**Kick-off: small swarm robot for the gallery floor**

Our exhibition team needs a small robot that moves over a gallery floor in a flock, steered by radio from the overhead cameras we already run. Visitors walk among the robots, so movement has to look fluid: any direction at any moment, without turning first. We will build 50 a year.

**Targets**
- 0.5 m/s in every direction, pulling away at 1 m/s².
- Turns on the spot inside a 185 mm circle; no taller than 50 mm, to fit our storage trays.
- At most 300 g.
- One hour of running per charge, refilled within three hours without opening the robot.
- Quiet enough not to be noticed in a silent room.
- The body glows, visible from all round.

**Abuse**
- A 50 N knock on a wheel.
- A hand leaning on top with 100 N, anywhere.
- A visitor holding a running robot still.
- If position data stop for half a second, it must stop driving.

**Surroundings**
- Indoors, on a dry, level, smooth floor.

**Must fit**
- Our 9 V adapters: 3.5 x 1.35 mm plug, barrel 12 mm long, centre positive.
- Our five-way programming lead, 2.54 mm pitch, usable on a closed robot.
- The 2.4 GHz room network.

**Cost and making**
This is a middle-priced product: we pay for everything fifty times, but movement and silence come before the last saving. We are a small prototyping workshop. There is no budget for moulds, and one technician assembles everything with hand tools, so any robot must come apart and go back together on a bench.

# The design

**What the brief comes down to**

I allow 275 g for the robot, so each of three wheels would carry 0.275 × 9.81 / 3 = 0.9 N. Driving is a light duty. Visitors set the strength: 50 N on a wheel is about fifty-five times its normal load. The hand on top is worst on the rim above a motor, where one wheel takes most of it.

**Moving any way at once**

1. *Three omni wheels, 120° apart.* Two driven wheels and a castor are cheaper, but must turn before moving sideways. Four omni wheels work, but on a rigid body one can lift and lose grip, and there is a fourth motor to buy. Three always stand firm.

2. *Bought double-row wheels, 35 mm across.* Each row has four rollers, and the rows are staggered by 45°. A roller's tread covers about 49° of the rim, so one row takes over before the other lets go. A single row would leave gaps and bump.

**Silence decides the drive**

3. *Direct drive.* At 0.5 m/s the fastest wheel turns at 0.5 / 0.0175 = 28.6 rad/s, or about 275 rpm. Pulling away at 1 m/s² takes 0.275 N. In the worst direction one wheel gives two thirds of that: 0.183 × 17.5 = 3.2 mN m. With 2 mN m allowed for drag, the need is 5.2 mN m. A small geared motor manages that easily, but its teeth can be heard.

4. *An 1806 brushless outrunner with a 10 ohm gimbal winding.* At 0.02 N m/A it holds 9 mN m at 0.45 A for gathering speed, and 6 mN m at 0.3 A for cruising. The winding needs at most 0.45 × 10 = 4.5 V plus 0.7 V of back-EMF, which the pack still gives at its 6.8 V cut-off.

5. *No encoders.* The field is stepped in open loop, while a gyroscope and the room's cameras correct the path. A hard push can slip poles, and the drive then has to start again. That stays open: the firmware must notice a slip and restart smoothly, or the motors need encoders.

6. *A current limit in hardware.* A shunt and comparator are to switch each driver off at 0.6 A; the comparators are not in the model yet. Held still, with 0.6 A through two 5 ohm phases in series, a motor makes up to 0.6² × 2 × 5 = 3.6 W.

**Wheels that stick out and get knocked**

7. *Motors outside the walls.* Inside, a 23 mm motor on the same axle would reach down to 6.0 mm above the ground, into a floor whose top is at 7.2 mm. It would also crowd the battery. Outside, the wheel overhangs, so bearings and shaft need checking.

8. *A 4 mm shaft in two 684ZZ bearings, 10.3 mm apart.* A 50 N knock on the outer rollers acts 31.1 mm from the rear bearing and puts 50 × 31.1 / 10.3 = 151 N on the front one, rated at 225 N static. The shaft sees 50 × 20.8 / 6.28 = 166 MPa. A 100 N hand on the rim above a motor, 43.5 mm out, puts 100 × (43.5 + 38.2) / (76.3 + 38.2) = 71 N on that wheel, which makes 214 N and 235 MPa. Hardened steel yields only above about 1,000 MPa, but the bearing is close to its rating, and quiet running calls for a rating of about twice the load.

9. *Motor walls, 8 mm.* A 2 mm deep seat takes the motor's spigot, and its flat clocks the motor. At the lower screw holes about 26 mm of width remains. A 6 mm wall, counted as 4 mm thick throughout, with the lever taken to the middle of that thickness, would see 71 × 35.3 / (26 × 4² / 6) = 36 MPa from the hand on the rim. This bends the print across its layers, its weak direction, where PETG bears only about 30 MPa, so the hand would break it. At 8 mm the hand gives 71 × 36.3 / (26 × 6² / 6) = 17 MPa, and the knock 12 MPa; a loading test must confirm it. The price is 10 mm motor screws, some of the leads' room and a notch for the corner of the charging socket.

10. *Acetal hub and cap.* The hub's D-shaped bore takes torque from the shaft's flat, and two outer flats pass it to the wheel. One M2 screw into the shaft draws cap, wheel and hub against the motor. A set screw only takes up play. Nothing is glued, so a worn wheel comes off with one central screw.

**A body that glows and opens**

11. *A six-sided tub, closed by its circuit board, with a guard on top.* Three short walls carry motors and three long walls close the gaps. A closed lid would keep dust off the electronics too, but covers the programming header. The 1.6 mm board lies flush in the rim on a 1.5 mm ledge. A 100 N central load bends it by about 0.61 × 100 × 35² / (20,000 × 1.6³) = 0.9 mm, and the pin tails under it stand 4.6 mm above the battery strap. But the modules stand up to 5.6 mm above the board, and a palm would press on them first. So a 5 mm guard carries the hand to the rim on three feet above the motors, with a 20 mm gap over the header. Its front edge lies over the tallest module. Counted as a strip 20 mm wide between feet 56 mm apart, it bends by 100 × 56³ / (48 × 1,800 × 20 × 5³ / 12) = 1.0 mm, and the regulator's choke lies 2.4 mm below. The stress is 100 × 56 / 4 / (20 × 5² / 6) = 17 MPa, along the layers. The pointed corner behind the gap has no module under it, but is weaker: it widens by 1.15 mm per millimetre, so 100 N on its tip gives 6 × 100 / (1.15 × 5²) = 21 MPa, also along the layers.

12. *White PETG walls, 2.5 mm on the long sides.* They scatter the light of three lamps under the board. Each long wall has an 18.5 mm port between two of 7.5 mm. With the battery out, the large port lets a screwdriver through to the opposite motor. The front right small port takes the charging plug; the other small ports repeat the pattern.

**Power and leads**

13. *A two-cell 7.4 V, 900 mAh pack.* At an estimated 4.5 W it lasts 6.66 / 4.5 = 1.5 hours. It lies low between ribs, on two foam pads, under a strap. Its centre is 5 mm forward, which moves the robot's centre of mass by only 55 × 5 / 275 = 1.0 mm.

14. *Charging through the wall.* The plug passes 2.5 mm of wall and enters the socket by 8.5 mm, which its 12 mm barrel covers. A stop behind the socket takes the push. At 0.44 A the charge takes 0.9 / 0.44 = 2 hours, plus the slow end.

15. *Five leads, all unplugged from the lid.* They are long enough for the lid to lie upside down beside the robot. Their slack loops beside the pack and round two posts. The sockets hang beside the pack, and all three motor plugs are pinned alike.

**Making fifty**

- *Shell:* printed in PETG, floor down. The underside of the rim slopes at 45° or steeper, so it needs no support. The motors' screw and shaft holes print oval and are drilled in a jig.
- *Guard:* printed in PETG, top down, so its feet need no support.
- *Hub and cap:* turned from acetal bar. The hub's flats and D are milled, and its set-screw hole is drilled and tapped.
- *Battery pads:* laser-cut from self-adhesive foam.
- *Main board:* two-sided FR4, drilled, routed and populated. Inertial, converter and regulator modules stand on top, with the programming header raised 1.5 mm so that its plug clears a screw head.
- *Bought:* motors, wheels, battery, strap, sockets, plugs, modules, inserts and screws.

**Putting one together**

1. Melt five M1.6 inserts into the rim.
2. Feed each motor's plug through its wall, drop the leads into the slit and screw the motor on from inside, top screw first.
3. Fit hub, wheel, cap and central screw, then the set screw.
4. Glue in the charging socket with its lead soldered on.
5. Stick in the pads, thread the strap through its tunnels, lay in the battery and close the strap.
6. Populate and test the board, lay it upside down beside the shell and push in the plugs.
7. Turn it over, stow the leads and fit two screws.
8. Set the guard on the rim and fit its three screws.

For service, three screws free the guard and two more the lid. Reaching a motor's screws means taking the battery out.

**Check against the brief**

The thermal cut-out asked for under "Held still" is not in the model below, and it holds up the release.

- Any direction, 0.5 m/s, 1 m/s²: to be tested; 9 mN m against an estimated 5.2.
- 185 mm circle: met, 164 mm over the rollers.
- 50 mm height: met, 49 mm over the guard.
- 300 g: not shown, and to be weighed. Printed solid, as the strength sums count them, shell and guard weigh 73 cm³ × 1.27 = 93 g. The rest is about 200 g with leads. The main board's own parts and the thermal cut-out come on top, so lightly loaded walls must be thinned. At 300 g a wheel needs 5.5 mN m.
- One hour: to be tested; 1.5 hours estimated.
- Three-hour charge: to be tested; about 2.5 hours estimated. There is no charging lamp.
- Silence and glow: to be tested.
- 50 N knock: the shaft holds. The bearings stay within their rating, 151 of 225 N, but may turn noisy; printed wall, hub and bought wheel to be tested.
- 100 N hand: to be tested. The motor wall sees 17 MPa of the 30 it bears, and the guard bends by 1.0 mm of the 2.4 mm above the choke. With the hand on the rim the bearings are only 5% under their rating, so the motor needs a stronger front bearing to stay quiet. Bearings, board, ledge, motor wall and guard then need a loading test.
- Held still: not met. The limit is no thermostat, so firmware must keep 0.45 A for gathering speed. If it fails to, a bare motor at 3.6 W can burn the hand that holds it, so each motor needs a bead-sized PTC thermistor on its base, and a comparator that turns the drivers off without firmware. That costs two more wires and a second plug per motor, as a five-pole plug would not pass the 7.5 mm hole in the wall; the lid then has eight leads. The comparator's circuit and the places of three more sockets have to be worked out, and a heat test must set the temperature.
- Stop on lost data: to be tested. One line keeps all drivers off, but firmware must drop it.
- Adapter: met; the socket is 3.5 x 1.35 mm with the red wire on its centre pin, and the 12 mm barrel covers the 11 mm that it needs.
- Programming lead: to be tested. The pins match, but a housing 2.54 mm high clears a screw head by only 0.2 mm.
- Room network: to be tested. The ledge is notched for the radio at the rear edge, but the guard's rear screw and its brass insert stand 3 mm from that edge and may weaken the signal. The radio module itself is not in the model yet, and has to be chosen for this network.
- Cost: not costed; parts and hours must be priced.
- Bench work: not fully met. No part needs a mould of ours, and screws, plugs and strap come undone. The charging socket is glued in, so it needs a clip or screw instead.

Two weak spots stay open until the exhibition team has answered: the electronics are open to dust and spills, and a fall from a table is beyond the bearings. If they matter, the board needs a coating and the motors a stronger shaft support.

design.py (build123d, millimetres) builds the pieces and their assembly, and ends with product, the parts list, where each made piece names the folder of its shop programs. Its other words: bodies: what moves as one, the first standing still; joins: how the copies of a body hold; joints: a tree, each at 0 in the pose drawn; rolls: how it runs on the floor; cables: drawn only; order: each copy with the way it comes from, and how far; show: about six seconds of the product at work; along: threaded on before the wire is fixed; yearly: how many are made in a year; spec: the ratings, loads, sizes and flows of such a product; drives: what moves each axis. Part 1 of 2:

FILE: design.py
"""Robot: a printed six-sided tub on three directly driven omni wheels, closed by its circuit board."""
import math

from build123d import *


# Axes: three radial axles, 120 degrees apart
WHEEL_D = 35
AXLE_Z = WHEEL_D / 2
WHEEL_AT = 72  # middle of the body to middle of a wheel
CORNERS = {"rear": 90, "left": 210, "right": 330}
WHEEL_TURN = {"rear": 0, "left": 0, "right": -7}

# Shell
LONG_AT, SHORT_AT = 38, 45  # middle to the outside of the long walls and of the motor walls
SHELL_Z, RIM_Z = 5, 36
CORNER_R, RIM_R, BED_CHAMFER = 1.6, 1.5, 0.6
PORT_Z, PORT_D, SIDE_PORT_D, SIDE_PORT_X, PORT_R = 20, 18.5, 7.5, 19.5, 1
LONG_WALL, MOTOR_WALL, FLOOR = 2.5, 8, 2.2  # motor walls and floor bear a knock of 50 N on a wheel, and 71 N from a hand on the rim
FLOOR_Z = SHELL_Z + FLOOR
SEAT_PLAY, LEDGE, LEDGE_T, LEAD_IN = 0.3, 1.5, 1.4, 0.3  # the board's seat
AERIAL_NOTCH = 20  # in the ledge, for the radio module
# M1.6 heat-set inserts in two corner gussets and on top of the motor walls: the hole has the insert's core size, and its knurl, 3 across, melts into the wall; the knurl isn't drawn
INSERT_D, INSERT_L, INSERT_HOLE, INSERT_WELL, GUSSET_X = 2.6, 3, 4.4, 2.2, 34.4
TAIL_HOLE, MOTOR_SCREW_HOLE, SPIGOT_PLAY = 7.5, 2.4, 0.3  # both holes are drilled after printing
LEAD_HOLE, LEAD_AT, LEAD_SLIT = 3.8, 8.2, 1.6  # a motor's plug goes through the hole behind its shaft, and its leads drop into a slit below it
REEL_X, REEL_D, REEL_TOP = 27.5, 5, 16  # the leads' slack lies round a post on each side, clear of the board's seat

# Charging socket behind the front wall's right port: DC barrel 3.5 x 1.35, for a plug with a 12 mm barrel
JACK_PIN = 1.3  # centre pin
JACK_MOUTH = 3.9  # opening for the plug
JACK_WIDE = 6.4  # body width
JACK_HIGH = 6.5  # height of the front block
JACK_BLOCK = 2.5  # length of the front block
JACK_LEN = 11.5  # body length
JACK_FRONT = 10.8  # from the origin to the front face
JACK_AXIS = 3.6  # the plug's axis above the socket's underside
JACK_DEEP = 8.5  # depth that the plug enters
JACK_SLEEVE = 5  # from the origin forward to the sleeve's terminal
JACK_SIDE = [3.3, 2.5]  # the switch's terminal: sideways, forward
JACK_TAB = [1.6, 0.3, 3]  # terminals: width, thickness, length below the socket's underside
JACK_Y, JACK_Z = LONG_WALL - LONG_AT, PORT_Z - JACK_AXIS
CRADLE_WALL, CRADLE_SHELF, CRADLE_STOP, CRADLE_PLAY = 2.5, 4.2, (6.2, 2.2), 0.1
JACK_LIFT = 3.3  # so high its terminals pass over the shelf on the way in

# Battery and its bay
PACK_W, PACK_L, PACK_T, PACK_R, PACK_Y = 30, 56, 17, 2.5, -5
RAIL_X, RAIL_W, RAIL_L, RAIL_H, PAD_T, PAD_R = 9, 8, 50, 2.4, 1, 1
BAY_PLAY, RIB_T, RIB_TOP, FRONT_RIB_L, REAR_RIB_L = 0.5, 1.6, 15, 13, 6.5
STRAP_W, STRAP_T, TUNNEL_W, TUNNEL_H = 8, 0.8, 9, 1.4
PAD_Z = FLOOR_Z + RAIL_H
PACK_Z = PAD_Z + PAD_T

# Motor, along its axis from the wall: 1806 outrunner, 12 teeth and 14 magnets
MOTOR_D, MOTOR_L, NOSE_D, BELL_Z, NOSE_Z = 23, 14.5, 13, 3.3, 10.6
BASE_D, BASE_T = 22.6, 3
VENTS, VENT_AT, VENT_SIZE = 6, 8.7, (3.8, 6.2)
SPIGOT_D, SPIGOT_L, SPIGOT_FLAT = 21, 2, 9.5  # the base stands in the wall, and a flat on top clocks it
MOTOR_PCD, MOTOR_HOLES, MOTOR_TAP_L, TUBE_D, TUBE_END = 12, 3, 4.5, 10.2, 12.5  # blind M2 holes
SHAFT_D, STUB_D, STUB_L, SHAFT_FLAT, SHAFT_TAP_L, TAIL_L = 4, 3.97, 15, 1.6, 6.5, 3.5  # the shaft's end is tapped M2
# 684ZZ, 4 x 9 x 4, static rating 225 N: a knock of 50 N on the outer rollers puts 151 N on the front one
BEARING_D, BEARING_W, RACE_D, BEARING_Z = 9, 4, 5.6, -1.8
SHIM_T, CLIP_T, CLIP_D, GROOVE_D = 0.5, 0.4, 6, 3.2
TEETH, STATOR_D, STACK, STACK_Z, YOKE_D, TOOTH_W, SHOE_T, SLOT_W = 12, 18, 6, 4.4, 12, 1.3, 0.7, 1.2
COIL_AT, COIL_L, COIL_W, COIL_OVER = 6.1, 2, 2.8, 1
MAGNETS, MAGNET_W, AIR_GAP, BELL_WALL, NOSE_WALL = 14, 3.4, 0.25, 0.8, 1.2

# Omni wheel, about its middle plane: two rows of four rollers
ROLLERS, ROW_AT, PIN_AT, TYRE_L, TYRE_EDGE = 4, 4.3, 12.8, 15, 0.5
STAGGER = 180 / ROLLERS
FRAME_R, FACE_AT, FACE_R, HEAD_T, HEAD_EDGE, WAIST_R, WAIST_H = 16.8, 8.5, 9.5, 2.4, 2, 6.8, 0.3
POCKET_L, POCKET_PLAY, POCKET_R, POCKET_EDGE, FACE_BLEND = 15.8, 0.6, 0.4, 0.5, 10
PIN_D, PIN_L = 1.2, 18
SLEEVE_L, SLEEVE_END_D, SLEEVE_D, SLEEVE_BORE = 15.4, 3.2, 4.4, 1.3
RECESS_D, RECESS = 10, 1.5
WHEEL_BORE, BORE_FLATS, KEY_L, HUB_PLAY, CAP_PLAY = 8, 7.3, 3.5, 0.1, 0.3

# Hub and hub cap, from the outer face of their flanges; the wheel screw goes into the shaft, and draws cap, wheel and hub against the bell
COLLAR_D, COLLAR_L = 14, WHEEL_AT - SHORT_AT - MOTOR_L - FACE_AT
CAP_D, SHANK_D, SHANK_FLATS = RECESS_D - CAP_PLAY, WHEEL_BORE - HUB_PLAY, BORE_FLATS - HUB_PLAY
HUB_L, FLATS_L, HUB_BORE_L, SET_SCREW_AT, BREAK = 15.5, 7.5, 11, COLLAR_L / 2, 0.3
DRIVE_D, DRIVE_L, DRIVE_FLAT, DRIVE_R = 4.2, 5.2, SHAFT_FLAT + 0.05, 0.8  # the bore ends in a D, which takes the torque from the shaft's flat
SET_SCREW_D, SET_SCREW_L = 2, 5  # it only takes up the play at the flat
CAP_L, CAP_BORE, CAP_BORE_L, CAP_HOLE = 4.5, 5.2, 3, 2.4

# Main board: a regular hexagon, flush with the rim
BOARD_AT, BOARD_T, BOARD_R = 35, 1.6, 0.6
BOARD_Z = RIM_Z - BOARD_T
BOARD_SCREW_X, BOARD_SCREW_D, BOARD_SCREW_HOLE = 37.5, 1.6, 2
PITCH, POST, POST_HOLE, POST_TAIL, ROW_X = 2.54, 0.64, 1, 3, 20.3  # 0.1 inch headers; the two rows of joints
HEADER_Y, HEADER_PINS, HEADER_BACK, HEADER_OUT = -1.5, 5, 1.5, 6
HEADER_RISE = 1.5  # its plug passes over the left screw's head
# Sockets under the board: poles, pitch, length, width, height, pins to the keyed wall, pin, hole
ZH3 = (3, 1.5, 6, 3.5, 4.5, 1.3, 0.5, 0.73)  # JST ZH
PH2 = (2, 2, 5.9, 4.5, 6, 1.7, 0.5, 0.75)  # JST PH
CLIK2 = (2, 2, 8, 6.9, 8.5, 2.5, 0.6, None)  # Molex CLIK-Mate, surface-mounted: the pack's poles don't reach the board's top
FOOT_L, FOOT_T = 3.7, 0.25  # of a surface-mounted pin
SOCKET_WALL, SOCKET_FLOOR, SOCKET_KEY, SOCKET_TAIL, PIN_BACK, PLUG_OUT, PLUG_GRIP = 0.6, 1.5, 2, 2.7, 1, 2.4, 0.05
MOTOR_SOCKETS = {"rear": (ROW_X, 23.5), "left": (-ROW_X, 23.5), "right": (ROW_X, -18.5)}  # apart, so that no two are taken for each other
POWER_SOCKET, CHARGE_SOCKET = (27, 7), (ROW_X, -11.3)
BULK_AT, BULK_PITCH, BULK_HOLE = ((ROW_X, 16.3), (-ROW_X, 16.3), (ROW_X, -4.2)), 2.5, 0.8  # three radial capacitors on the supply
TEST_POINTS = [(ROW_X, 11 - k * PITCH) for k in range(5)] + [(-ROW_X, 11 - k * PITCH) for k in range(2)]

# Modules on the board: place, size, pins, and their parts as (x, y, length, width, height)
MODULE_GAP, MODULE_T, POST_OUT = 1, 1.6, 0.7
MODULE_TOP = MODULE_GAP + MODULE_T
IMU_AT, IMU_SIZE, IMU_HOLES, IMU_HOLE_D = (0, -2), (25.4, 15.4), ((-10, 5.4), (10, 5.4)), 3
IMU_PINS = [((k - 4.5) * PITCH, -6.3) for k in range(10)]
IMU_CHIPS = [(0, 0.3, 3, 3, 1), (-4.8, 5, 2.9, 1.6, 1.1)]
IMU_PASSIVES = [(x, -2.6, 0.8, 1.6, 0.6) for x in (-10.5, -8.5, -6, -4, 4, 6, 8.5, 10.5)] + [(x, y, 1.6, 0.8, 0.6) for x, y in ((-4.2, 1), (4.2, 1), (4.6, 3), (4.6, 5.6))]
IMU_TANTALUM = [(0, 5, 3.2, 1.6, 1.6)]
ADC_AT, ADC_SIZE = (-4.5, -15.9), (25, 11)
ADC_PINS = [(x, (k - 1.5) * PITCH) for x in (-11.2, 11.2) for k in range(4)]
ADC_CHIPS = [(0, 0.5, 6.5, 4.4, 1.2)]
ADC_PASSIVES = [(x, y, 1.6, 0.8, 0.6) for x in (-7.5, 5.5, 8) for y in (-3, 0, 3)] + [(x, -3, 0.5, 1.2, 0.5) for x in (-2.5, -0.8, 0.8, 2.5)]
BUCK_AT, BUCK_SIZE = (-2.8, -27.8), (16.5, 10.4)
BUCK_PINS = [(-7, (k - 1) * PITCH) for k in range(3)]
BUCK_CHIPS = [(-1.4, 1, 7, 7, 3), (5.2, 3, 3, 3, 1)]
BUCK_PASSIVES = [(x, -4, 2, 1.2, 1) for x in (-3.5, -0.5, 2.5, 5.5)] + [(4, -1, 1.2, 2, 1), (6.4, -1, 1.2, 2, 1)]

# Guard over the modules: a plate whose feet stand on the rim above the motors
GUARD_LONG, GUARD_SHORT, GUARD_Z, GUARD_T, GUARD_R = 33, 43, 44, 5, 2
GUARD_AT, GUARD_FOOT, GUARD_WELL, GUARD_GAP = 39.5, (7, 12), 4, 20  # feet, wells for their screws, and the gap that leaves the header free

SCREW_D, SCREW_L, MOTOR_SCREW_L, WASHER_T = 2, 8, 10, 0.3  # wheel and motor screws
UP = (Align.CENTER, Align.CENTER, Align.MIN)
DOWN = (Align.CENTER, Align.CENTER, Align.MAX)
MOTOR_SCREWS = PolarLocations(MOTOR_PCD / 2, MOTOR_HOLES).locations
GUARD_SCREWS = [spot * Pos(0, 0, RIM_Z) for spot in PolarLocations(GUARD_AT, 3, 90).locations]
INSERTS = [Pos(side * BOARD_SCREW_X, 0, BOARD_Z) for side in (-1, 1)] + GUARD_SCREWS


def six_sides(long_at, short_at):
    """Corners of a hexagon whose front side and its two fellows lie long_at from the middle, the others short_at."""
    half = (2 * short_at - long_at) / math.sqrt(3)
    return [Vector(side * half, -long_at).rotate(Axis.Z, turn) for turn in (0, 120, 240) for side in (-1, 1)]


def radial(angle, distance, height):
    """A plane that faces outward at that angle; its x points up."""
    way = Vector(1, 0, 0).rotate(Axis.Z, angle)
    return Plane(way * distance + Vector(0, 0, height), x_dir=(0, 0, 1), z_dir=way)


def in_line(poles, pitch):
    return [(0, (k - (poles - 1) / 2) * pitch) for k in range(poles)]


def shifted(points, by):
    return [(x + by[0], y + by[1]) for x, y in points]


def d_shape(d, flat, corner=0):
    """A circle with one flat, toward +x."""
    with BuildSketch() as shape:
        Circle(d / 2)
        with Locations((flat, 0)):
            Rectangle(d, d, align=(Align.MIN, Align.CENTER), mode=Mode.SUBTRACT)
        if corner:
            fillet(shape.vertices().group_by(Axis.X)[-1], corner)
    return shape.sketch


# ---------------------------------------------------------------- body


def make_shell():
    mouth, ledge_z = BOARD_AT - LEDGE, BOARD_Z - LEDGE_T
    room = six_sides(LONG_AT - LONG_WALL, SHORT_AT - MOTOR_WALL)
    slope_z = ledge_z - (SHORT_AT - MOTOR_WALL - mouth)  # 45 degrees under the rim
    with BuildPart() as hollow:
        with BuildSketch(Plane.XY.offset(FLOOR_Z)):
            Polygon(*room, align=None)
        extrude(amount=slope_z - FLOOR_Z)
        with BuildSketch(Plane.XY.offset(slope_z)):
            Polygon(*room, align=None)
        with BuildSketch(Plane.XY.offset(ledge_z)):
            Polygon(*six_sides(mouth, mouth), align=None)
        loft(ruled=True)
        extrude(hollow.faces().sort_by(Axis.Z)[-1], amount=LEDGE_T)
        with BuildSketch(Plane.XZ):  # gussets for the inserts
            foot = BOARD_Z - INSERT_HOLE
            Polygon((GUSSET_X, foot), (SHORT_AT, foot - SHORT_AT + GUSSET_X), (SHORT_AT, BOARD_Z), (GUSSET_X, BOARD_Z), align=None)
            mirror(about=Plane.YZ)
        extrude(amount=SHORT_AT, both=True, mode=Mode.SUBTRACT)
    with BuildPart() as shell:
        with BuildSketch(Plane.XY.offset(SHELL_Z)) as outline:
            Polygon(*six_sides(LONG_AT, SHORT_AT), align=None)
            fillet(outline.vertices(), CORNER_R)
        extrude(amount=RIM_Z - SHELL_Z)
        fillet(shell.edges().group_by(Axis.Z)[-1], RIM_R)
        chamfer(shell.edges().group_by(Axis.Z)[0], BED_CHAMFER)
        # three ports in each long wall; with the battery out, a 3 mm driver goes straight through the large one to the opposite motor's screws
        for angle in CORNERS.values():
            wall = radial(angle + 180, LONG_AT, PORT_Z)
            with BuildSketch(wall):
                Circle(PORT_D / 2)
                with Locations((0, -SIDE_PORT_X), (0, SIDE_PORT_X)):
                    Circle(SIDE_PORT_D / 2)
            extrude(amount=-3 * LONG_WALL, mode=Mode.SUBTRACT)
            face = shell.faces().filter_by(wall).sort_by(SortBy.AREA)[-1]
            fillet([edge for wire in face.inner_wires() for edge in wire.edges()], PORT_R)
        add(hollow.part, mode=Mode.SUBTRACT)
        # seat of the board
        with BuildSketch(Plane.XY.offset(BOARD_Z)):
            Polygon(*six_sides(BOARD_AT + SEAT_PLAY, BOARD_AT + SEAT_PLAY), align=None)
        extrude(amount=BOARD_T, mode=Mode.SUBTRACT)
        chamfer(shell.faces().sort_by(Axis.Z)[-1].inner_wires()[0].edges(), LEAD_IN)
        with Locations((0, 0, BOARD_Z)):
            Box(AERIAL_NOTCH, BOARD_AT + SEAT_PLAY, 3 * LEDGE_T, align=(Align.CENTER, Align.MIN, Align.MAX), mode=Mode.SUBTRACT)
        with Locations(*INSERTS):
            Cylinder(INSERT_D / 2, INSERT_L, align=DOWN, mode=Mode.SUBTRACT)
            Cylinder(INSERT_WELL / 2, INSERT_HOLE, align=DOWN, mode=Mode.SUBTRACT)
            Cone(INSERT_D / 2, INSERT_D / 2 + LEAD_IN, LEAD_IN, align=DOWN, mode=Mode.SUBTRACT)
        # motor seats
        for angle in CORNERS.values():
            wall = radial(angle, SHORT_AT, AXLE_Z)
            with BuildSketch(wall):
                add(d_shape(SPIGOT_D + SPIGOT_PLAY, SPIGOT_FLAT + SPIGOT_PLAY / 2))
            extrude(amount=-SPIGOT_L, mode=Mode.SUBTRACT)
            chamfer(shell.faces().filter_by(wall).sort_by(Axis(wall.origin, wall.z_dir))[-1].inner_wires()[0].edges(), LEAD_IN)
            with BuildSketch(wall):
                Circle(TAIL_HOLE / 2)
                with Locations(*MOTOR_SCREWS):
                    Circle(MOTOR_SCREW_HOLE / 2)
                SlotCenterPoint((-LEAD_AT / 2, 0), (LEAD_SLIT / 2 - LEAD_AT - LEAD_HOLE / 2, 0), LEAD_SLIT)
            extrude(amount=-MOTOR_WALL, mode=Mode.SUBTRACT)
        # battery bay: two rails with a tunnel for the strap, and a rib at each corner
        with Locations((-RAIL_X, PACK_Y, FLOOR_Z), (RAIL_X, PACK_Y, FLOOR_Z)):
            Box(RAIL_W, RAIL_L, RAIL_H, align=UP)
            Box(RAIL_W, TUNNEL_W, TUNNEL_H, align=UP, mode=Mode.SUBTRACT)
        side, back = PACK_W / 2 + BAY_PLAY, PACK_Y + PACK_L / 2 + BAY_PLAY
        with BuildSketch(Plane.XY.offset(FLOOR_Z)):
            with Locations((side, LONG_WALL - LONG_AT)):
                Rectangle(RIB_T, FRONT_RIB_L, align=Align.MIN)
                Rectangle(2 * RIB_T, PACK_Y - PACK_L / 2 - BAY_PLAY + LONG_AT - LONG_WALL, align=(Align.MAX, Align.MIN))
            with Locations((side + RIB_T, back + RIB_T)):
                Rectangle(RIB_T, REAR_RIB_L, align=Align.MAX)
                Rectangle(REAR_RIB_L, RIB_T, align=Align.MAX)
            mirror(about=Plane.YZ)
        extrude(amount=RIB_TOP - FLOOR_Z)
        # cradle of the charging socket: a shelf, a rail, a cheek, and a stop that takes the plug's push; rail and stop keep the pack off the socket
        cheek, stop = SIDE_PORT_X + JACK_WIDE / 2 + CRADLE_PLAY, JACK_Y + JACK_LEN + CRADLE_PLAY
        with BuildSketch(Plane.XY.offset(FLOOR_Z)):
            with Locations((side, JACK_Y)):
                Rectangle(cheek - side, CRADLE_SHELF, align=Align.MIN)
                Rectangle(CRADLE_WALL, stop - JACK_Y, align=Align.MIN)
        extrude(amount=JACK_Z - FLOOR_Z)
        with BuildSketch(Plane.XY.offset(FLOOR_Z)):
            with Locations((cheek, JACK_Y)):
                Rectangle(CRADLE_WALL, CRADLE_SHELF, align=Align.MIN)
            with Locations((side, stop)):
                Rectangle(*CRADLE_STOP, align=Align.MIN)
        extrude(amount=JACK_Z + JACK_HIGH - FLOOR_Z)
        with Locations((cheek, JACK_Y, JACK_Z)):  # notch in the motor wall for the socket's corner
            Box(CRADLE_WALL, CRADLE_SHELF, JACK_HIGH + JACK_LIFT + CRADLE_PLAY, align=(Align.MAX, Align.MIN, Align.MIN), mode=Mode.SUBTRACT)
        # posts for the leads' slack
        with Locations((-REEL_X, 0, FLOOR_Z), (REEL_X, 0, FLOOR_Z)):
            Cylinder(REEL_D / 2, REEL_TOP - FLOOR_Z, align=UP)
        chamfer(shell.edges().filter_by(GeomType.CIRCLE).filter_by_position(Axis.Z, REEL_TOP, REEL_TOP), BED_CHAMFER)
    return shell.part


def make_guard():
    """Carries a leaning hand to the rim, clear of the modules."""
    with BuildPart() as guard:
        with BuildSketch(Plane.XY.offset(GUARD_Z)) as outline:
            Polygon(*six_sides(GUARD_LONG, GUARD_SHORT), align=None)
            with Locations((-ROW_X, HEADER_Y)):
                Rectangle(GUARD_SHORT, GUARD_GAP, align=(Align.MAX, Align.CENTER), mode=Mode.SUBTRACT)
            fillet(outline.vertices(), GUARD_R)
        extrude(amount=GUARD_T)
        chamfer(guard.edges().group_by(Axis.Z)[-1], BED_CHAMFER)
        with BuildSketch(Plane.XY.offset(RIM_Z)):
            with PolarLocations(GUARD_AT, 3, 90):
                Rectangle(*GUARD_FOOT)
        extrude(amount=GUARD_Z - RIM_Z)
        with Locations(*GUARD_SCREWS):  # the feet are as thick under the screws' heads as the board
            Cylinder(BOARD_SCREW_HOLE / 2, BOARD_T, align=UP, mode=Mode.SUBTRACT)
            with Locations((0, 0, BOARD_T)):
                Cylinder(GUARD_WELL / 2, GUARD_Z + GUARD_T - RIM_Z, align=UP, mode=Mode.SUBTRACT)
    return guard.part


def make_battery_pad():
    with BuildPart() as pad:
        with BuildSketch():
            RectangleRounded(RAIL_W, RAIL_L, PAD_R)
        extrude(amount=PAD_T)
    return pad.part


def make_battery():
    with BuildPart() as pack:
        Box(PACK_W, PACK_L, PACK_T, align=UP)
        fillet(pack.edges().filter_by(Axis.Y), PACK_R)
        fillet(pack.faces().filter_by(Axis.Y).edges(), PACK_R / 2)
    return pack.part


def make_battery_strap():
    low = FLOOR_Z + TUNNEL_H - PACK_Z
    with BuildPart() as strap:
        with BuildSketch(Plane.XZ):
            with Locations((0, (PACK_T + low) / 2)):
                RectangleRounded(PACK_W + 2 * STRAP_T, PACK_T - low + 2 * STRAP_T, PACK_R + STRAP_T)
                RectangleRounded(PACK_W, PACK_T - low, PACK_R, mode=Mode.SUBTRACT)
        extrude(amount=STRAP_W / 2, both=True)
    return strap.part


def make_charging_jack():
    back = JACK_LEN - JACK_FRONT
    with BuildPart() as body:
        with Locations((0, JACK_BLOCK / 2 - JACK_FRONT, JACK_HIGH / 2)):
            Box(JACK_WIDE, JACK_BLOCK, JACK_HIGH)
        with Locations((0, back, JACK_AXIS / 2)):
            Box(JACK_WIDE, JACK_LEN - 1, JACK_AXIS, align=(Align.CENTER, Align.MAX, Align.CENTER))
        with Locations(Location((0, back, JACK_AXIS), (90, 0, 0))):
            Cylinder(0.9 * (JACK_HIGH - JACK_AXIS), JACK_LEN - 1, align=(Align.CENTER, Align.CENTER, Align.MIN))  # round back
        with Locations(Location((0, -JACK_FRONT, JACK_AXIS), (90, 0, 0))):
            Cylinder(JACK_MOUTH / 2, JACK_DEEP, align=(Align.CENTER, Align.CENTER, Align.MAX), mode=Mode.SUBTRACT)
        side, ahead = JACK_SIDE
        with Locations((side, -ahead, 0)):
            Box(2 * JACK_TAB[1], JACK_TAB[0], 2 * JACK_TAB[2], mode=Mode.SUBTRACT)  # room for the switch's terminal
    return body.part


def make_charging_jack_contacts():
    wide, thick, long = JACK_TAB
    side, ahead = JACK_SIDE
    with BuildPart() as metal:
        with Locations(Location((0, JACK_DEEP - JACK_FRONT, JACK_AXIS), (90, 0, 0))):
            Cylinder(JACK_PIN / 2, JACK_DEEP - 1, align=(Align.CENTER, Align.CENTER, Align.MIN))
            fillet(metal.edges().group_by(Axis.Y)[0], 0.3 * JACK_PIN)
        with Locations((0, 0, -long / 2), (0, -JACK_SLEEVE, -long / 2)):
            Box(wide, thick, long)
        with Locations((side, -ahead, 0)):
            Box(thick, wide, 2 * long)
    return metal.part


# ---------------------------------------------------------------- motor (bought whole)


def ring(outer, inner, length, start=0):
    with BuildPart() as tube:
        with BuildSketch(Plane.XY.offset(start)):
            Circle(outer / 2)
            Circle(inner / 2, mode=Mode.SUBTRACT)
        extrude(amount=length)
    return tube.part


def make_motor_base():
    with BuildPart() as base:
        Cylinder(BASE_D / 2, BASE_T, align=UP)
        chamfer(base.edges().filter_by(GeomType.CIRCLE), BREAK)
        with BuildSketch():
            add(d_shape(SPIGOT_D, SPIGOT_FLAT))
        extrude(amount=-SPIGOT_L)
        chamfer(base.edges().group_by(Axis.Z)[0], BREAK)
        Cylinder(TUBE_D / 2, TUBE_END, align=UP)
        Hole(BEARING_D / 2 - 0.5)
        with Locations((0, 0, BEARING_Z + BEARING_W)):
            Cylinder(BEARING_D / 2, TUBE_END, align=DOWN, mode=Mode.SUBTRACT)
        with Locations((0, 0, TUBE_END - BEARING_W)):
            Cylinder(BEARING_D / 2, BEARING_W, align=UP, mode=Mode.SUBTRACT)
        with Locations(*[hole * Pos(0, 0, -SPIGOT_L) for hole in MOTOR_SCREWS]):
            Cylinder(SCREW_D / 2, MOTOR_TAP_L, align=UP, mode=Mode.SUBTRACT)
        with Locations((-LEAD_AT, 0)):
            Hole(LEAD_HOLE / 2)
    return base.part


def make_motor_stator():
    with BuildPart() as stator:
        with BuildSketch(Plane.XY.offset(STACK_Z)):
            Circle(STATOR_D / 2)
            Circle(STATOR_D / 2 - SHOE_T, mode=Mode.SUBTRACT)
            with PolarLocations(STATOR_D / 2, TEETH, 180 / TEETH):
                Rectangle(4 * SHOE_T, SLOT_W, mode=Mode.SUBTRACT)
            with PolarLocations(0, TEETH):
                Rectangle(STATOR_D / 2 - SHOE_T / 2, TOOTH_W, align=(Align.MIN, Align.CENTER))
            Circle(YOKE_D / 2)
            Circle(TUBE_D / 2, mode=Mode.SUBTRACT)
        extrude(amount=STACK)
    return stator.part


def make_motor_winding():
    with BuildPart() as coils:
        for k in range(TEETH):
            with BuildSketch(radial(k * 360 / TEETH, COIL_AT, STACK_Z + STACK / 2)):
                SlotOverall(STACK + 2 * COIL_OVER, COIL_W)
                Rectangle(STACK, TOOTH_W, mode=Mode.SUBTRACT)
            extrude(amount=COIL_L)
    return coils.part


def make_motor_bearing_outer():
    return ring(BEARING_D, RACE_D + 0.1, BEARING_W)


def make_motor_bearing_inner():
    return ring(RACE_D, SHAFT_D, BEARING_W)


def make_motor_bell():
    r, nose, bore = MOTOR_D / 2, NOSE_D / 2, SHAFT_D / 2
    under = MOTOR_L - NOSE_WALL
    with BuildPart() as bell:
        with BuildSketch(Plane.XZ):
            Polygon((r - BELL_WALL, BELL_Z), (r, BELL_Z), (r, NOSE_Z), (nose, MOTOR_L), (bore, MOTOR_L), (bore, TUBE_END), (RACE_D / 2, TUBE_END),
                    (BEARING_D / 2, under), (nose - BREAK, under), (r - BELL_WALL, NOSE_Z - 0.2), align=None)
        revolve(axis=Axis.Z)
        with BuildSketch(Plane.XY.offset(NOSE_Z)):
            with PolarLocations(VENT_AT, VENTS, 180 / VENTS):
                RectangleRounded(*VENT_SIZE, 1.2)
        extrude(amount=MOTOR_L - NOSE_Z, mode=Mode.SUBTRACT)
    return bell.part


def make_motor_magnet():
    with BuildPart() as magnet:
        with BuildSketch(Plane.XY.offset(STACK_Z)):
            Circle(MOTOR_D / 2 - BELL_WALL)
            Circle(STATOR_D / 2 + AIR_GAP, mode=Mode.SUBTRACT)
            Rectangle(MOTOR_D, MAGNET_W, align=(Align.MIN, Align.CENTER), mode=Mode.INTERSECT)
        extrude(amount=STACK)
    return magnet.part


def make_motor_shaft():
    with BuildPart() as shaft:
        with Locations((0, 0, -TAIL_L)):
            Cylinder(SHAFT_D / 2, TAIL_L + MOTOR_L, align=UP)
        with Locations((0, 0, MOTOR_L)):
            Cylinder(STUB_D / 2, STUB_L, align=UP)
        chamfer(shaft.edges().group_by(Axis.Z)[-1], BREAK)
        add(ring(CLIP_D, GROOVE_D, CLIP_T, BEARING_Z - SHIM_T - CLIP_T), mode=Mode.SUBTRACT)
        with Locations((SHAFT_FLAT, 0, MOTOR_L + 0.5)):
            Box(SHAFT_D, SHAFT_D, STUB_L, align=(Align.MIN, Align.CENTER, Align.MIN), mode=Mode.SUBTRACT)
        with Locations((0, 0, MOTOR_L + STUB_L)):
            Cylinder(SCREW_D / 2, SHAFT_TAP_L, align=DOWN, mode=Mode.SUBTRACT)
    return shaft.part


def make_motor_shim():
    return ring(RACE_D, SHAFT_D, SHIM_T, BEARING_Z - SHIM_T)


def make_motor_clip():
    with BuildPart() as clip:
        add(ring(CLIP_D, GROOVE_D, CLIP_T, BEARING_Z - SHIM_T - CLIP_T))
        Box(CLIP_D, 0.8 * GROOVE_D, CLIP_D, align=(Align.MIN, Align.CENTER, Align.CENTER), mode=Mode.SUBTRACT)
    return clip.part


# ---------------------------------------------------------------- wheel (bought whole), hub and cap


def star():
    """One row's four-pointed star, standing on the wheel's middle plane. It is moulded round the ends of its pins, which lie shut in."""
    low, high = ROW_AT - HEAD_T, ROW_AT + HEAD_T
    with BuildSketch() as pocket:
        with Locations((2 * PIN_AT, 0)):
            Circle(WHEEL_D / 2 + POCKET_PLAY)
        Rectangle(2 * WHEEL_D, POCKET_L, mode=Mode.INTERSECT)
        fillet(pocket.vertices().group_by(Axis.X)[0], POCKET_R)
    with BuildPart() as row:
        with BuildSketch(Plane.XZ) as profile:
            Polygon((0, 0), (WAIST_R, 0), (WAIST_R, WAIST_H), (FRAME_R, low), (FRAME_R, high), (FACE_R, FACE_AT), (0, FACE_AT), align=None)
            fillet(profile.vertices().group_by(Axis.X)[-1].sort_by(Axis.Y)[-1], HEAD_EDGE)
            fillet(profile.vertices().group_by(Axis.X)[-1].sort_by(Axis.Y)[0], HEAD_EDGE / 2)
            fillet(profile.vertices().group_by(Axis.Y)[-1].sort_by(Axis.X)[-1], FACE_BLEND)
        revolve(axis=Axis.Z)
        with BuildSketch():
            with PolarLocations(0, ROLLERS):
                add(pocket.sketch)
        extrude(amount=FACE_AT, mode=Mode.SUBTRACT)
        fillet(row.edges(Select.NEW), POCKET_EDGE)
        with PolarLocations(PIN_AT, ROLLERS):
            with Locations((0, 0, ROW_AT)):
                Cylinder(PIN_D / 2, PIN_L, rotation=(90, 0, 0), mode=Mode.SUBTRACT)
        # bore: two flats take the torque, and the outer recess takes the cap
        with BuildSketch():
            Circle(WHEEL_BORE / 2)
            Rectangle(BORE_FLATS, WHEEL_BORE, rotation=STAGGER / 2, mode=Mode.INTERSECT)
        extrude(amount=KEY_L, mode=Mode.SUBTRACT)
        with Locations((0, 0, FACE_AT)):
            CounterBoreHole(WHEEL_BORE / 2, RECESS_D / 2, RECESS, FACE_AT - KEY_L)
    return row.part


def make_wheel_frame():
    row = star()
    with BuildPart() as frame:
        with Locations(*ROWS):
            add(row)
    return frame.part


def sleeve_blank():
    """The sleeve without its bore: thickest in the middle, so that the tyre is locked on it."""
    with BuildPart() as blank:
        with BuildSketch(Plane.XZ):
            Polygon((0, -SLEEVE_L / 2), (SLEEVE_END_D / 2, -SLEEVE_L / 2), (SLEEVE_D / 2, 0), (SLEEVE_END_D / 2, SLEEVE_L / 2), (0, SLEEVE_L / 2), align=None)
        revolve(axis=Axis.Z)
    return blank.part


def make_roller_sleeve():
    with BuildPart() as sleeve:
        add(sleeve_blank())
        Hole(SLEEVE_BORE / 2)
        chamfer(sleeve.edges().filter_by(GeomType.CIRCLE).sort_by(SortBy.RADIUS)[:2], 0.2)
    return sleeve.part


def make_roller_tyre():
    with BuildPart() as tyre:
        with BuildSketch(Plane.XZ) as profile:  # the tread is an arc of the wheel's rolling circle
            with Locations(Location((-PIN_AT, 0), 180)):
                Circle(WHEEL_D / 2)
            Rectangle(WHEEL_D, TYRE_L, align=(Align.MIN, Align.CENTER), mode=Mode.INTERSECT)
            fillet(profile.vertices().group_by(Axis.X)[1], TYRE_EDGE)
        revolve(axis=Axis.Z)
        add(sleeve_blank(), mode=Mode.SUBTRACT)
    return tyre.part


def flanged(flange_d, flange_l, length):
    """Flange and shank of hub and hub cap, with their edges broken."""
    with BuildPart() as blank:
        Cylinder(flange_d / 2, flange_l, align=UP)
        Cylinder(SHANK_D / 2, length, align=UP)
        rims = blank.edges().filter_by(GeomType.CIRCLE).group_by(Axis.Z)
        chamfer(rims[0] + rims[-1], BREAK)
    return blank.part


def make_hub():
    with BuildPart() as hub:
        add(flanged(COLLAR_D, COLLAR_L, HUB_L))
        Cylinder(SHAFT_D / 2, HUB_BORE_L, align=UP, mode=Mode.SUBTRACT)
        Cone(SHAFT_D / 2 + BREAK, SHAFT_D / 2, BREAK, align=UP, mode=Mode.SUBTRACT)
        with BuildSketch(Plane.XY.offset(HUB_L)):
            add(d_shape(DRIVE_D, DRIVE_FLAT, DRIVE_R))
        extrude(amount=-DRIVE_L, mode=Mode.SUBTRACT)
        with Locations((0, 0, HUB_L)):
            with GridLocations(SHANK_FLATS + SHANK_D, 0, 2, 1):
                Box(SHANK_D, SHANK_D, FLATS_L, align=DOWN, mode=Mode.SUBTRACT)
        with BuildSketch(radial(0, 0, SET_SCREW_AT)):
            Circle(SET_SCREW_D / 2)
        extrude(amount=COLLAR_D, mode=Mode.SUBTRACT)
    return hub.part


def make_hub_cap():
    with BuildPart() as cap:
        add(flanged(CAP_D, RECESS, CAP_L))
        with Locations(Rotation(180, 0, 0)):
            CounterBoreHole(CAP_HOLE / 2, CAP_BORE / 2, CAP_BORE_L)
    return cap.part


# ---------------------------------------------------------------- board and what stands on it


def make_main_board():
    posts = shifted(IMU_PINS, IMU_AT) + shifted(ADC_PINS, ADC_AT) + shifted(BUCK_PINS, BUCK_AT) + shifted(in_line(HEADER_PINS, PITCH), (-ROW_X, HEADER_Y))
    sockets = [(ZH3, at) for at in MOTOR_SOCKETS.values()] + [(PH2, CHARGE_SOCKET)]
    with BuildPart() as board:
        with BuildSketch() as outline:
            Polygon(*six_sides(BOARD_AT, BOARD_AT), align=None)
            fillet(outline.vertices(), BOARD_R)
            with Locations((-BOARD_SCREW_X, 0), (BOARD_SCREW_X, 0)):
                Circle(BOARD_SCREW_HOLE / 2, mode=Mode.SUBTRACT)
            with Locations(*posts, *TEST_POINTS):
                Circle(POST_HOLE / 2, mode=Mode.SUBTRACT)
            for (poles, pitch, *_, hole), at in sockets:
                with Locations(*shifted(in_line(poles, pitch), at)):
                    Circle(hole / 2, mode=Mode.SUBTRACT)
            with Locations(*[lead for at in BULK_AT for lead in shifted(in_line(2, BULK_PITCH), at)]):
                Circle(BULK_HOLE / 2, mode=Mode.SUBTRACT)
        extrude(amount=BOARD_T)
    return board.part


def module_board(size, pins, holes=()):
    with BuildPart() as board:
        with BuildSketch(Plane.XY.offset(MODULE_GAP)):
            RectangleRounded(*size, 0.5)
            with Locations(*pins):
                Circle(POST_HOLE / 2, mode=Mode.SUBTRACT)
            for at in holes:
                with Locations(at):
                    Circle(IMU_HOLE_D / 2, mode=Mode.SUBTRACT)
        extrude(amount=MODULE_T)
    return board.part


def module_pins(pins):
    """Square posts, each with the collar that it stands on and its solder joint on the module."""
    with BuildPart() as posts:
        with Locations(*pins):
            with Locations((0, 0, -POST_TAIL)):
                Box(POST, POST, POST_TAIL + MODULE_TOP + POST_OUT, align=UP)
            Cylinder(0.8 * POST_HOLE, MODULE_GAP, align=UP)
            with Locations((0, 0, MODULE_TOP)):
                Cone(0.85 * POST_HOLE, POST_HOLE / 2, 0.8 * POST_OUT, align=UP)
    return posts.part


def module_parts(parts):
    with BuildPart() as bodies:
        for x, y, length, width, height in parts:
            with BuildSketch(Plane.XY.offset(MODULE_TOP)):
                with Locations((x, y)):
                    RectangleRounded(length, width, min(length, width) / 8)
            extrude(amount=height)
    return bodies.part


def make_imu_board():
    return module_board(IMU_SIZE, IMU_PINS, IMU_HOLES)


def make_imu_pins():
    return module_pins(IMU_PINS)


def make_imu_chips():
    return module_parts(IMU_CHIPS)


def make_imu_passives():
    return module_parts(IMU_PASSIVES)


def make_imu_capacitor():
    return module_parts(IMU_TANTALUM)


def make_adc_board():
    return module_board(ADC_SIZE, ADC_PINS)


def make_adc_pins():
    return module_pins(ADC_PINS)


def make_adc_chip():
    return module_parts(ADC_CHIPS)


def make_adc_passives():
    return module_parts(ADC_PASSIVES)


def make_regulator_board():
    return module_board(BUCK_SIZE, BUCK_PINS)


def make_regulator_pins():
    return module_pins(BUCK_PINS)


def make_regulator_choke():
    return module_parts(BUCK_CHIPS)


def make_regulator_passives():
    return module_parts(BUCK_PASSIVES)


def make_header_pin():
    with BuildPart() as pin:
        top = HEADER_RISE + (PITCH + POST) / 2
        with Locations((POST / 2, 0, top)):
            Box(POST, POST, top + POST_TAIL, align=(Align.MAX, Align.CENTER, Align.MAX))
            Box(POST / 2 + HEADER_BACK + PITCH + HEADER_OUT, POST, POST, align=(Align.MAX, Align.CENTER, Align.MAX))
    return pin.part


def make_header_bar():
    with BuildPart() as bar:
        with BuildSketch():
            with Locations(*shifted(in_line(HEADER_PINS, PITCH), (-HEADER_BACK - PITCH / 2, 0))):
                Rectangle(PITCH, PITCH - POST)
                Rectangle(PITCH - POST, PITCH)
        extrude(amount=HEADER_RISE + PITCH)
        with Locations(*in_line(HEADER_PINS, PITCH)):
            add(make_header_pin(), mode=Mode.SUBTRACT)
    return bar.part


def socket_pin(kind):
    """Its tail goes through the board or, where the board has no hole for it, lies on a pad."""
    *_, height, _, across, hole = kind
    with BuildPart() as pin:
        Box(across, across, height - PIN_BACK, align=DOWN)
        if hole:
            Box(across, across, SOCKET_TAIL, align=UP)
        else:
            Box(FOOT_L, across, FOOT_T, align=(Align.MAX, Align.CENTER, Align.MAX))
    return pin.part


def socket_body(kind):
    """Hangs under z = 0; the wall toward -x has the key slot."""
    poles, pitch, length, width, height, wall_at, _, _ = kind
    with BuildPart() as socket:
        with Locations((width / 2 - wall_at, 0)):
            Box(width, length, height, align=DOWN)
            with Locations((0, 0, -SOCKET_FLOOR)):
                Box(width - 2 * SOCKET_WALL, length - 2 * SOCKET_WALL, height, align=DOWN, mode=Mode.SUBTRACT)
                Box(width, SOCKET_KEY, height, align=(Align.MAX, Align.CENTER, Align.MAX), mode=Mode.SUBTRACT)
        with Locations(*in_line(poles, pitch)):
            add(socket_pin(kind), mode=Mode.SUBTRACT)
    return socket.part


def plug_body(kind):
    poles, pitch, length, width, height, wall_at, _, _ = kind
    with BuildPart() as plug:
        with Locations((width / 2 - wall_at, 0, -SOCKET_FLOOR)):
            Box(width - 2 * SOCKET_WALL, length - 2 * SOCKET_WALL + PLUG_GRIP, height - SOCKET_FLOOR, align=DOWN)
            Box(width / 2, SOCKET_KEY - 0.2, height - SOCKET_FLOOR, align=(Align.MAX, Align.CENTER, Align.MAX))
        with Locations((width / 2 - wall_at, 0, -height)):
            Box(width, length, PLUG_OUT, align=DOWN)
        with Locations(*in_line(poles, pitch)):
            add(socket_pin(kind), mode=Mode.SUBTRACT)
            with Locations((0, 0, PIN_BACK - height)):
                Cylinder(0.35 * pitch, PIN_BACK + PLUG_OUT, align=DOWN, mode=Mode.SUBTRACT)
    return plug.part


def make_motor_socket():
    return socket_body(ZH3)


def make_motor_socket_pin():
    return socket_pin(ZH3)


def make_motor_plug():
    return plug_body(ZH3)


def make_power_socket():
    return socket_body(CLIK2)


def make_power_socket_pin():
    return socket_pin(CLIK2)


def make_power_plug():
    return plug_body(CLIK2)


def make_charge_socket():
    return socket_body(PH2)


def make_charge_socket_pin():
    return socket_pin(PH2)


def make_charge_plug():
    return plug_body(PH2)


# ---------------------------------------------------------------- standard parts


def cap_screw(d, length, head, key):
    """ISO 4762."""
    with BuildPart() as screw:
        Cylinder(head / 2, d, align=UP)
        chamfer(screw.edges().group_by(Axis.Z)[-1], d / 10)
        Cylinder(d / 2, length, align=DOWN)
        chamfer(screw.edges().group_by(Axis.Z)[0], 0.12 * d)
        with BuildSketch(Plane.XY.offset(d)):
            RegularPolygon(key / 2, 6, major_radius=False)
        extrude(amount=-0.55 * d, mode=Mode.SUBTRACT)
    return screw.part


def make_motor_screw():
    return cap_screw(SCREW_D, MOTOR_SCREW_L, 3.8, 1.5)


def make_wheel_screw():
    return cap_screw(SCREW_D, SCREW_L, 3.8, 1.5)


def make_board_screw():
    with BuildPart() as screw:  # ISO 7045 M1.6x5
        Cylinder(1.6, 1.3, align=UP)
        fillet(screw.edges().group_by(Axis.Z)[-1], 0.7)
        Cylinder(BOARD_SCREW_D / 2, 5, align=DOWN)
        chamfer(screw.edges().group_by(Axis.Z)[0], 0.2)
        with BuildSketch(Plane.XY.offset(1.3)):
            Rectangle(1.6, 0.4)
            Rectangle(0.4, 1.6)
        extrude(amount=-0.7, mode=Mode.SUBTRACT)
    return screw.part


def make_set_screw():
    with BuildPart() as screw:  # ISO 4026 M2x5
        Cylinder(SET_SCREW_D / 2, SET_SCREW_L, align=DOWN)
        chamfer(screw.edges().group_by(Axis.Z)[0], 0.24)
        with BuildSketch():
            RegularPolygon(0.45, 6, major_radius=False)
        extrude(amount=-1.5, mode=Mode.SUBTRACT)
    return screw.part


def make_washer():
    return ring(5, 2.2, WASHER_T)


def make_wheel_washer():
    return make_washer()


def make_insert():
    return ring(INSERT_D, BOARD_SCREW_D, INSERT_L, -INSERT_L)


def make_roller_pin():
    with BuildPart() as pin:
        Cylinder(PIN_D / 2, PIN_L, align=UP)
        chamfer(pin.edges().filter_by(GeomType.CIRCLE), PIN_D / 10)
    return pin.part


# ---------------------------------------------------------------- places

FLIP = Rot(180, 0, 0)
MOTORS = [radial(angle, SHORT_AT, AXLE_Z).location for angle in CORNERS.values()]
ROTORS = [motor * Rot(0, 0, turn + STAGGER / 2) for motor, turn in zip(MOTORS, WHEEL_TURN.values())]
WHEELS = [motor * Pos(0, 0, WHEEL_AT - SHORT_AT) * Rot(0, 0, turn) for motor, turn in zip(MOTORS, WHEEL_TURN.values())]
ROWS = [Rot(0, 0, STAGGER) * FLIP, Location()]  # inner, outer
SCREW_SEAT = FACE_AT - CAP_BORE_L
ROLLER_PLACES = [wheel * row * spot * Pos(0, 0, ROW_AT) * Rot(90, 0, 0) for wheel in WHEELS for row in ROWS for spot in PolarLocations(PIN_AT, ROLLERS).locations]
BEARINGS = [Pos(0, 0, BEARING_Z), Pos(0, 0, TUBE_END - BEARING_W)]
IMU, ADC, BUCK, HEADER = (Pos(*at, RIM_Z) for at in (IMU_AT, ADC_AT, BUCK_AT, (-ROW_X, HEADER_Y)))


def under_board(at):
    """A socket's place, with its keyed wall toward the battery."""
    return Pos(*at, BOARD_Z) * Rot(0, 0, 180 if at[0] < 0 else 0)

SOCKETS = [under_board(at) for at in MOTOR_SOCKETS.values()]
POWER, CHARGE, JACK = Pos(*POWER_SOCKET, BOARD_Z) * Rot(0, 0, 90), under_board(CHARGE_SOCKET), Pos(SIDE_PORT_X, JACK_Y + JACK_FRONT, JACK_Z)

if __name__ == "__main__":
    pad, insert, board_screw, motor_screw, washer = make_battery_pad(), make_insert(), make_board_screw(), make_motor_screw(), make_washer()
    base, stator, winding, bell, magnet = make_motor_base(), make_motor_stator(), make_motor_winding(), make_motor_bell(), make_motor_magnet()
    outer, inner, shaft, shim, clip = make_motor_bearing_outer(), make_motor_bearing_inner(), make_motor_shaft(), make_motor_shim(), make_motor_clip()
    hub, cap, set_screw, wheel_screw, wheel_washer = make_hub(), make_hub_cap(), make_set_screw(), make_wheel_screw(), make_wheel_washer()
    frame, tyre, sleeve, pin = make_wheel_frame(), make_roller_tyre(), make_roller_sleeve(), make_roller_pin()
    socket, plug = make_motor_socket(), make_motor_plug()
    header_pin, phase_pin, power_pin, charge_pin = make_header_pin(), make_motor_socket_pin(), make_power_socket_pin(), make_charge_socket_pin()
    assembly = Compound(children=[
        Location() * make_shell(),  # Shell-1
        *[seat * insert for seat in INSERTS],  # Insert
        *[Pos(side * RAIL_X, PACK_Y, PAD_Z) * pad for side in (-1, 1)],  # Battery pad
        Pos(0, PACK_Y, PACK_Z) * make_battery(),  # Battery-1
        Pos(0, PACK_Y, PACK_Z) * make_battery_strap(),  # Battery strap-1
        JACK * make_charging_jack(),  # Charging jack-1
        JACK * make_charging_jack_contacts(),  # Charging jack contacts-1
        *[motor * base for motor in MOTORS],  # Motor base
        *[motor * stator for motor in MOTORS],  # Motor stator
        *[motor * winding for motor in MOTORS],  # Motor winding
        *[motor * seat * outer for motor in MOTORS for seat in BEARINGS],  # Motor bearing outer ring
        *[rotor * seat * inner for rotor in ROTORS for seat in BEARINGS],  # Motor bearing inner ring
        *[rotor * bell for rotor in ROTORS],  # Motor bell
        *[rotor * pole * magnet for rotor in ROTORS for pole in PolarLocations(0, MAGNETS).locations],  # Motor magnet
        *[rotor * shaft for rotor in ROTORS],  # Motor shaft
        *[rotor * shim for rotor in ROTORS],  # Motor shim
        *[rotor * clip for rotor in ROTORS],  # Motor clip
        *[motor * hole * Pos(0, 0, -MOTOR_WALL) * FLIP * washer for motor in MOTORS for hole in MOTOR_SCREWS],  # Washer
        *[motor * hole * Pos(0, 0, -MOTOR_WALL - WASHER_T) * FLIP * motor_screw for motor in MOTORS for hole in MOTOR_SCREWS],  # Motor screw
        *[rotor * Pos(0, 0, MOTOR_L) * hub for rotor in ROTORS],  # Hub
        *[rotor * Pos(SHAFT_FLAT + SET_SCREW_L, 0, MOTOR_L + SET_SCREW_AT) * Rot(0, 90, 0) * set_screw for rotor in ROTORS],  # Set screw
        *[wheel * frame for wheel in WHEELS],  # Wheel frame
        *[place * Pos(0, 0, -PIN_L / 2) * pin for place in ROLLER_PLACES],  # Roller pin
        *[place * sleeve for place in ROLLER_PLACES],  # Roller sleeve
        *[place * tyre for place in ROLLER_PLACES],  # Roller tyre
        *[wheel * Pos(0, 0, FACE_AT) * FLIP * cap for wheel in WHEELS],  # Hub cap
        *[wheel * Pos(0, 0, SCREW_SEAT) * wheel_washer for wheel in WHEELS],  # Wheel washer
        *[wheel * Pos(0, 0, SCREW_SEAT + WASHER_T) * wheel_screw for wheel in WHEELS],  # Wheel screw
        Pos(0, 0, BOARD_Z) * make_main_board(),  # Main board-1
        *[seat * Pos(0, 0, BOARD_T) * board_screw for seat in INSERTS],  # Board screw
        Location() * make_guard(),  # Guard-1
        IMU * make_imu_board(),  # IMU board-1
        IMU * make_imu_pins(),  # IMU pins-1
        IMU * make_imu_chips(),  # IMU chips-1
        IMU * make_imu_passives(),  # IMU passives-1
        IMU * make_imu_capacitor(),  # IMU capacitor-1
        ADC * make_adc_board(),  # ADC board-1
        ADC * make_adc_pins(),  # ADC pins-1
        ADC * make_adc_chip(),  # ADC chip-1
        ADC * make_adc_passives(),  # ADC passives-1
        BUCK * make_regulator_board(),  # Regulator board-1
        BUCK * make_regulator_pins(),  # Regulator pins-1
        BUCK * make_regulator_choke(),  # Regulator choke-1
        BUCK * make_regulator_passives(),  # Regulator passives-1
        HEADER * make_header_bar(),  # Header bar-1
        *[HEADER * Pos(*pole) * header_pin for pole in in_line(HEADER_PINS, PITCH)],  # Header pin
        *[place * socket for place in SOCKETS],  # Motor socket
        *[place * Pos(*pole) * phase_pin for place in SOCKETS for pole in in_line(*ZH3[:2])],  # Motor socket pin
        *[place * plug for place in SOCKETS],  # Motor plug
        POWER * make_power_socket(),  # Power socket-1
        *[POWER * Pos(*pole) * power_pin for pole in in_line(*CLIK2[:2])],  # Power socket pin
        POWER * make_power_plug(),  # Power plug-1
        CHARGE * make_charge_socket(),  # Charge socket-1
        *[CHARGE * Pos(*pole) * charge_pin for pole in in_line(*PH2[:2])],  # Charge socket pin
        CHARGE * make_charge_plug(),  # Charge plug-1
    ])

# ---------------------------------------------------------------- product


def point(place, x=0, y=0, z=0):
    return [round(v, 3) for v in (place * Pos(x, y, z)).position]


def way(place, x=0, y=0, z=1):
    return [round(v, 6) for v in (place * Pos(x, y, z)).position - place.position]


def copies(name, k, each=1):
    """The copies of a piece that belong to unit k."""
    return [f"{name}-{k * each + n + 1}" for n in range(each)]


def unit(name, **parts):
    return {piece.replace("_", " "): {"bought": name, "material": material, "finish": finish, "grams": grams} for piece, (material, finish, grams) in parts.items()}


PIECES = {
    "Shell": {"folder": "shell", "material": "PETG", "finish": "#f4f2ea plastic"},
    "Guard": {"folder": "guard", "material": "PETG", "finish": "#f4f2ea plastic"},
    "Main board": {"folder": "main_board", "material": "FR4", "finish": "#8a5a2e plastic"},
    "Battery pad": {"folder": "battery_pad", "material": "foam", "finish": "black rubber"},
    "Hub": {"folder": "hub", "material": "acetal (POM)", "finish": "white plastic"},
    "Hub cap": {"folder": "hub_cap", "material": "acetal (POM)", "finish": "white plastic"},
    **unit("double-row omni wheel 35 x 18, 8 rollers, bore 8 with two flats",
           Wheel_frame=("PA6-GF30", "#b4bcc6 plastic", 6), Roller_pin=("stainless steel", "steel", 0.16),
           Roller_sleeve=("acetal", "black plastic", 0.22), Roller_tyre=("TPE", "black rubber", 0.65)),
    "Insert": {"bought": "INSERT M1.6x3"},
    "Board screw": {"bought": "ISO7045 M1.6x5"},
    # motor, set and wheel screws are bought with a nylon locking patch, and tightened to 0.08 N m at most; the patch isn't drawn
    "Set screw": {"bought": "ISO4026 M2x5", "finish": "blackened steel"},
    **unit("socket cap screw M2x10 with captive washer, ISO 10644, zinc", Motor_screw=("steel", "zinc steel", 0.39), Washer=("steel", "zinc steel", 0.04)),
    **unit("socket cap screw M2x8 with captive washer, ISO 10644, black", Wheel_screw=("steel", "blackened steel", 0.34), Wheel_washer=("steel", "blackened steel", 0.04)),
    **unit("lithium polymer pack 2S, 7.4 V, 900 mAh, 5 A, with protection and balancing board and thermistor, 56 x 30 x 17", Battery=("pouch cells in shrink sleeve", "#1450c0 plastic", 55)),
    **unit("hook-and-loop strap 8 x 150", Battery_strap=("fabric", "black fabric", 0.6)),
    **unit("DC barrel socket 3.5 x 1.35, for boards, 12 V 1 A", Charging_jack=("PBT", "black plastic", 0.41), Charging_jack_contacts=("brass", "nickel", 0.16)),
    **unit("brushless outrunner motor 1806, gimbal winding 10 ohm, 400 KV, 7.4 V 0.7 A, shaft 4 with flat, bearings 684ZZ",
           Motor_base=("aluminium", "black anodised", 4.6), Motor_stator=("silicon steel", "steel", 4.2), Motor_winding=("copper", "copper", 2),
           Motor_bearing_outer_ring=("bearing steel", "steel", 0.7), Motor_bearing_inner_ring=("bearing steel", "steel", 0.3),
           Motor_bell=("steel ring and aluminium cap", "black anodised", 4.2), Motor_magnet=("neodymium", "nickel", 0.2),
           Motor_shaft=("hardened steel", "steel", 3), Motor_shim=("brass", "brass", 0.05), Motor_clip=("spring steel", "blackened steel", 0.05)),
    **unit("inertial sensor module MPU-9250, 3.3 V, 25 x 15", IMU_board=("FR4", "#12508c plastic", 1.1), IMU_pins=("tinned brass", "tin", 0.4),
           IMU_chips=("epoxy", "black plastic", 0.05), IMU_passives=("ceramic", "tin", 0.05), IMU_capacitor=("tantalum", "orange plastic", 0.03)),
    **unit("analogue converter module ADS1115, 3.3 V, 25 x 11", ADC_board=("FR4", "#2a5c9e plastic", 0.8), ADC_pins=("tinned brass", "tin", 0.3),
           ADC_chip=("epoxy", "black plastic", 0.07), ADC_passives=("ceramic", "tin", 0.05)),
    **unit("step-down regulator module, 4.75 to 18 V in, 3.3 V 1 A, lying, 16.5 x 10.4", Regulator_board=("FR4", "#2f5a48 plastic", 0.6), Regulator_pins=("tinned brass", "tin", 0.15),
           Regulator_choke=("ferrite", "black plastic", 0.7), Regulator_passives=("ceramic", "tin", 0.08)),
    **unit("pin header 1x5, 2.54 mm pitch, angled, raised 1.5", Header_bar=("PBT", "black plastic", 0.15), Header_pin=("brass", "gold", 0.05)),
    **unit("JST B3B-ZR board socket, 3 poles, 1 A", Motor_socket=("PA6", "white plastic", 0.06), Motor_socket_pin=("tinned brass", "tin", 0.013)),
    **unit("Molex CLIK-Mate 502443-0270 board socket, surface-mounted, 2 poles, 3 A", Power_socket=("PA6", "white plastic", 0.35), Power_socket_pin=("tinned brass", "tin", 0.03)),
    **unit("JST B2B-PH-K board socket, 2 poles, 2 A", Charge_socket=("PA6", "white plastic", 0.1), Charge_socket_pin=("tinned brass", "tin", 0.02)),
    **unit("JST ZHR-3 plug with crimp contacts, 1 A", Motor_plug=("PA6", "white plastic", 0.1)),
    **unit("Molex CLIK-Mate 502439-0200 plug with crimp contacts, 3 A", Power_plug=("PA6", "white plastic", 0.4)),
    **unit("JST PHR-2 plug with crimp contacts, 2 A", Charge_plug=("PA6", "white plastic", 0.15)),
}
M2 = {"male": False, "d": SCREW_D, "pitch": 0.4}
PIECES["Motor base"]["threads"] = [{**M2, "from": point(hole, z=-SPIGOT_L), "to": point(hole, z=MOTOR_TAP_L - SPIGOT_L)} for hole in MOTOR_SCREWS]
PIECES["Motor shaft"]["threads"] = [{**M2, "from": [0, 0, MOTOR_L + STUB_L], "to": [0, 0, MOTOR_L + STUB_L - SHAFT_TAP_L]}]
for screw, length in (("Motor screw", MOTOR_SCREW_L), ("Wheel screw", SCREW_L)):
    PIECES[screw]["threads"] = [{**M2, "male": True, "from": [0, 0, -WASHER_T], "to": [0, 0, -length]}]
PIECES["Battery strap"]["flexible"] = True

STATOR_PARTS = {"Motor base": 1, "Motor stator": 1, "Motor winding": 1, "Motor bearing outer ring": 2}
ROTOR_PARTS = {"Motor bell": 1, "Motor magnet": MAGNETS, "Motor shaft": 1, "Motor shim": 1, "Motor clip": 1, "Motor bearing inner ring": 2}
HUB_PARTS = {"Hub": 1, "Set screw": 1, "Hub cap": 1, "Wheel washer": 1, "Wheel screw": 1}
WHEEL_PARTS = {"Wheel frame": 1, "Roller pin": 2 * ROLLERS}
ROLLER_PARTS = {"Roller sleeve": 2 * ROLLERS, "Roller tyre": 2 * ROLLERS}
MODULES = [[f"{name}-1" for name in PIECES if name.startswith(kind)] for kind in ("IMU", "ADC", "Regulator")]
HEADER_COPIES = copies("Header pin", 0, HEADER_PINS)
CONNECTORS = [(f"{name} socket-{k + 1}", copies(f"{name} socket pin", k, kind[0]), f"{name} plug-{k + 1}")
              for name, kind, count in (("Motor", ZH3, len(SOCKETS)), ("Power", CLIK2, 1), ("Charge", PH2, 1)) for k in range(count)]


def members(parts, k):
    return [copy for name, each in parts.items() for copy in copies(name, k, each)]


bodies, joints, drives = {"body": ["Shell-1"]}, [], []
joins = [[copy, "Shell-1", "press"] for copy in copies("Insert", 0, len(INSERTS))]  # knurled, and melted in with a hot iron
joins += [[copy, "Shell-1", "glue"] for copy in ("Battery pad-1", "Battery pad-2", "Charging jack-1")]
joins += [["Battery strap-1", "Battery-1", "tie"], ["Battery strap-1", "Shell-1", "tie"]]  # it closes on itself by hook and loop
joins += [[posts, "Main board-1", "solder"] for posts in ("IMU pins-1", "ADC pins-1", "Regulator pins-1", *HEADER_COPIES)]
for housing, posts, mate in CONNECTORS:
    joins += [[post, "Main board-1", "solder"] for post in posts]
    joins.append([mate, housing, "press"])  # its contacts and a friction bump hold it, and it pulls out by hand
order = [{"put": ["Shell-1"]}, {"put": copies("Insert", 0, len(INSERTS)), "from": [0, 0, 1], "travel": 10}]
wheel_steps = []
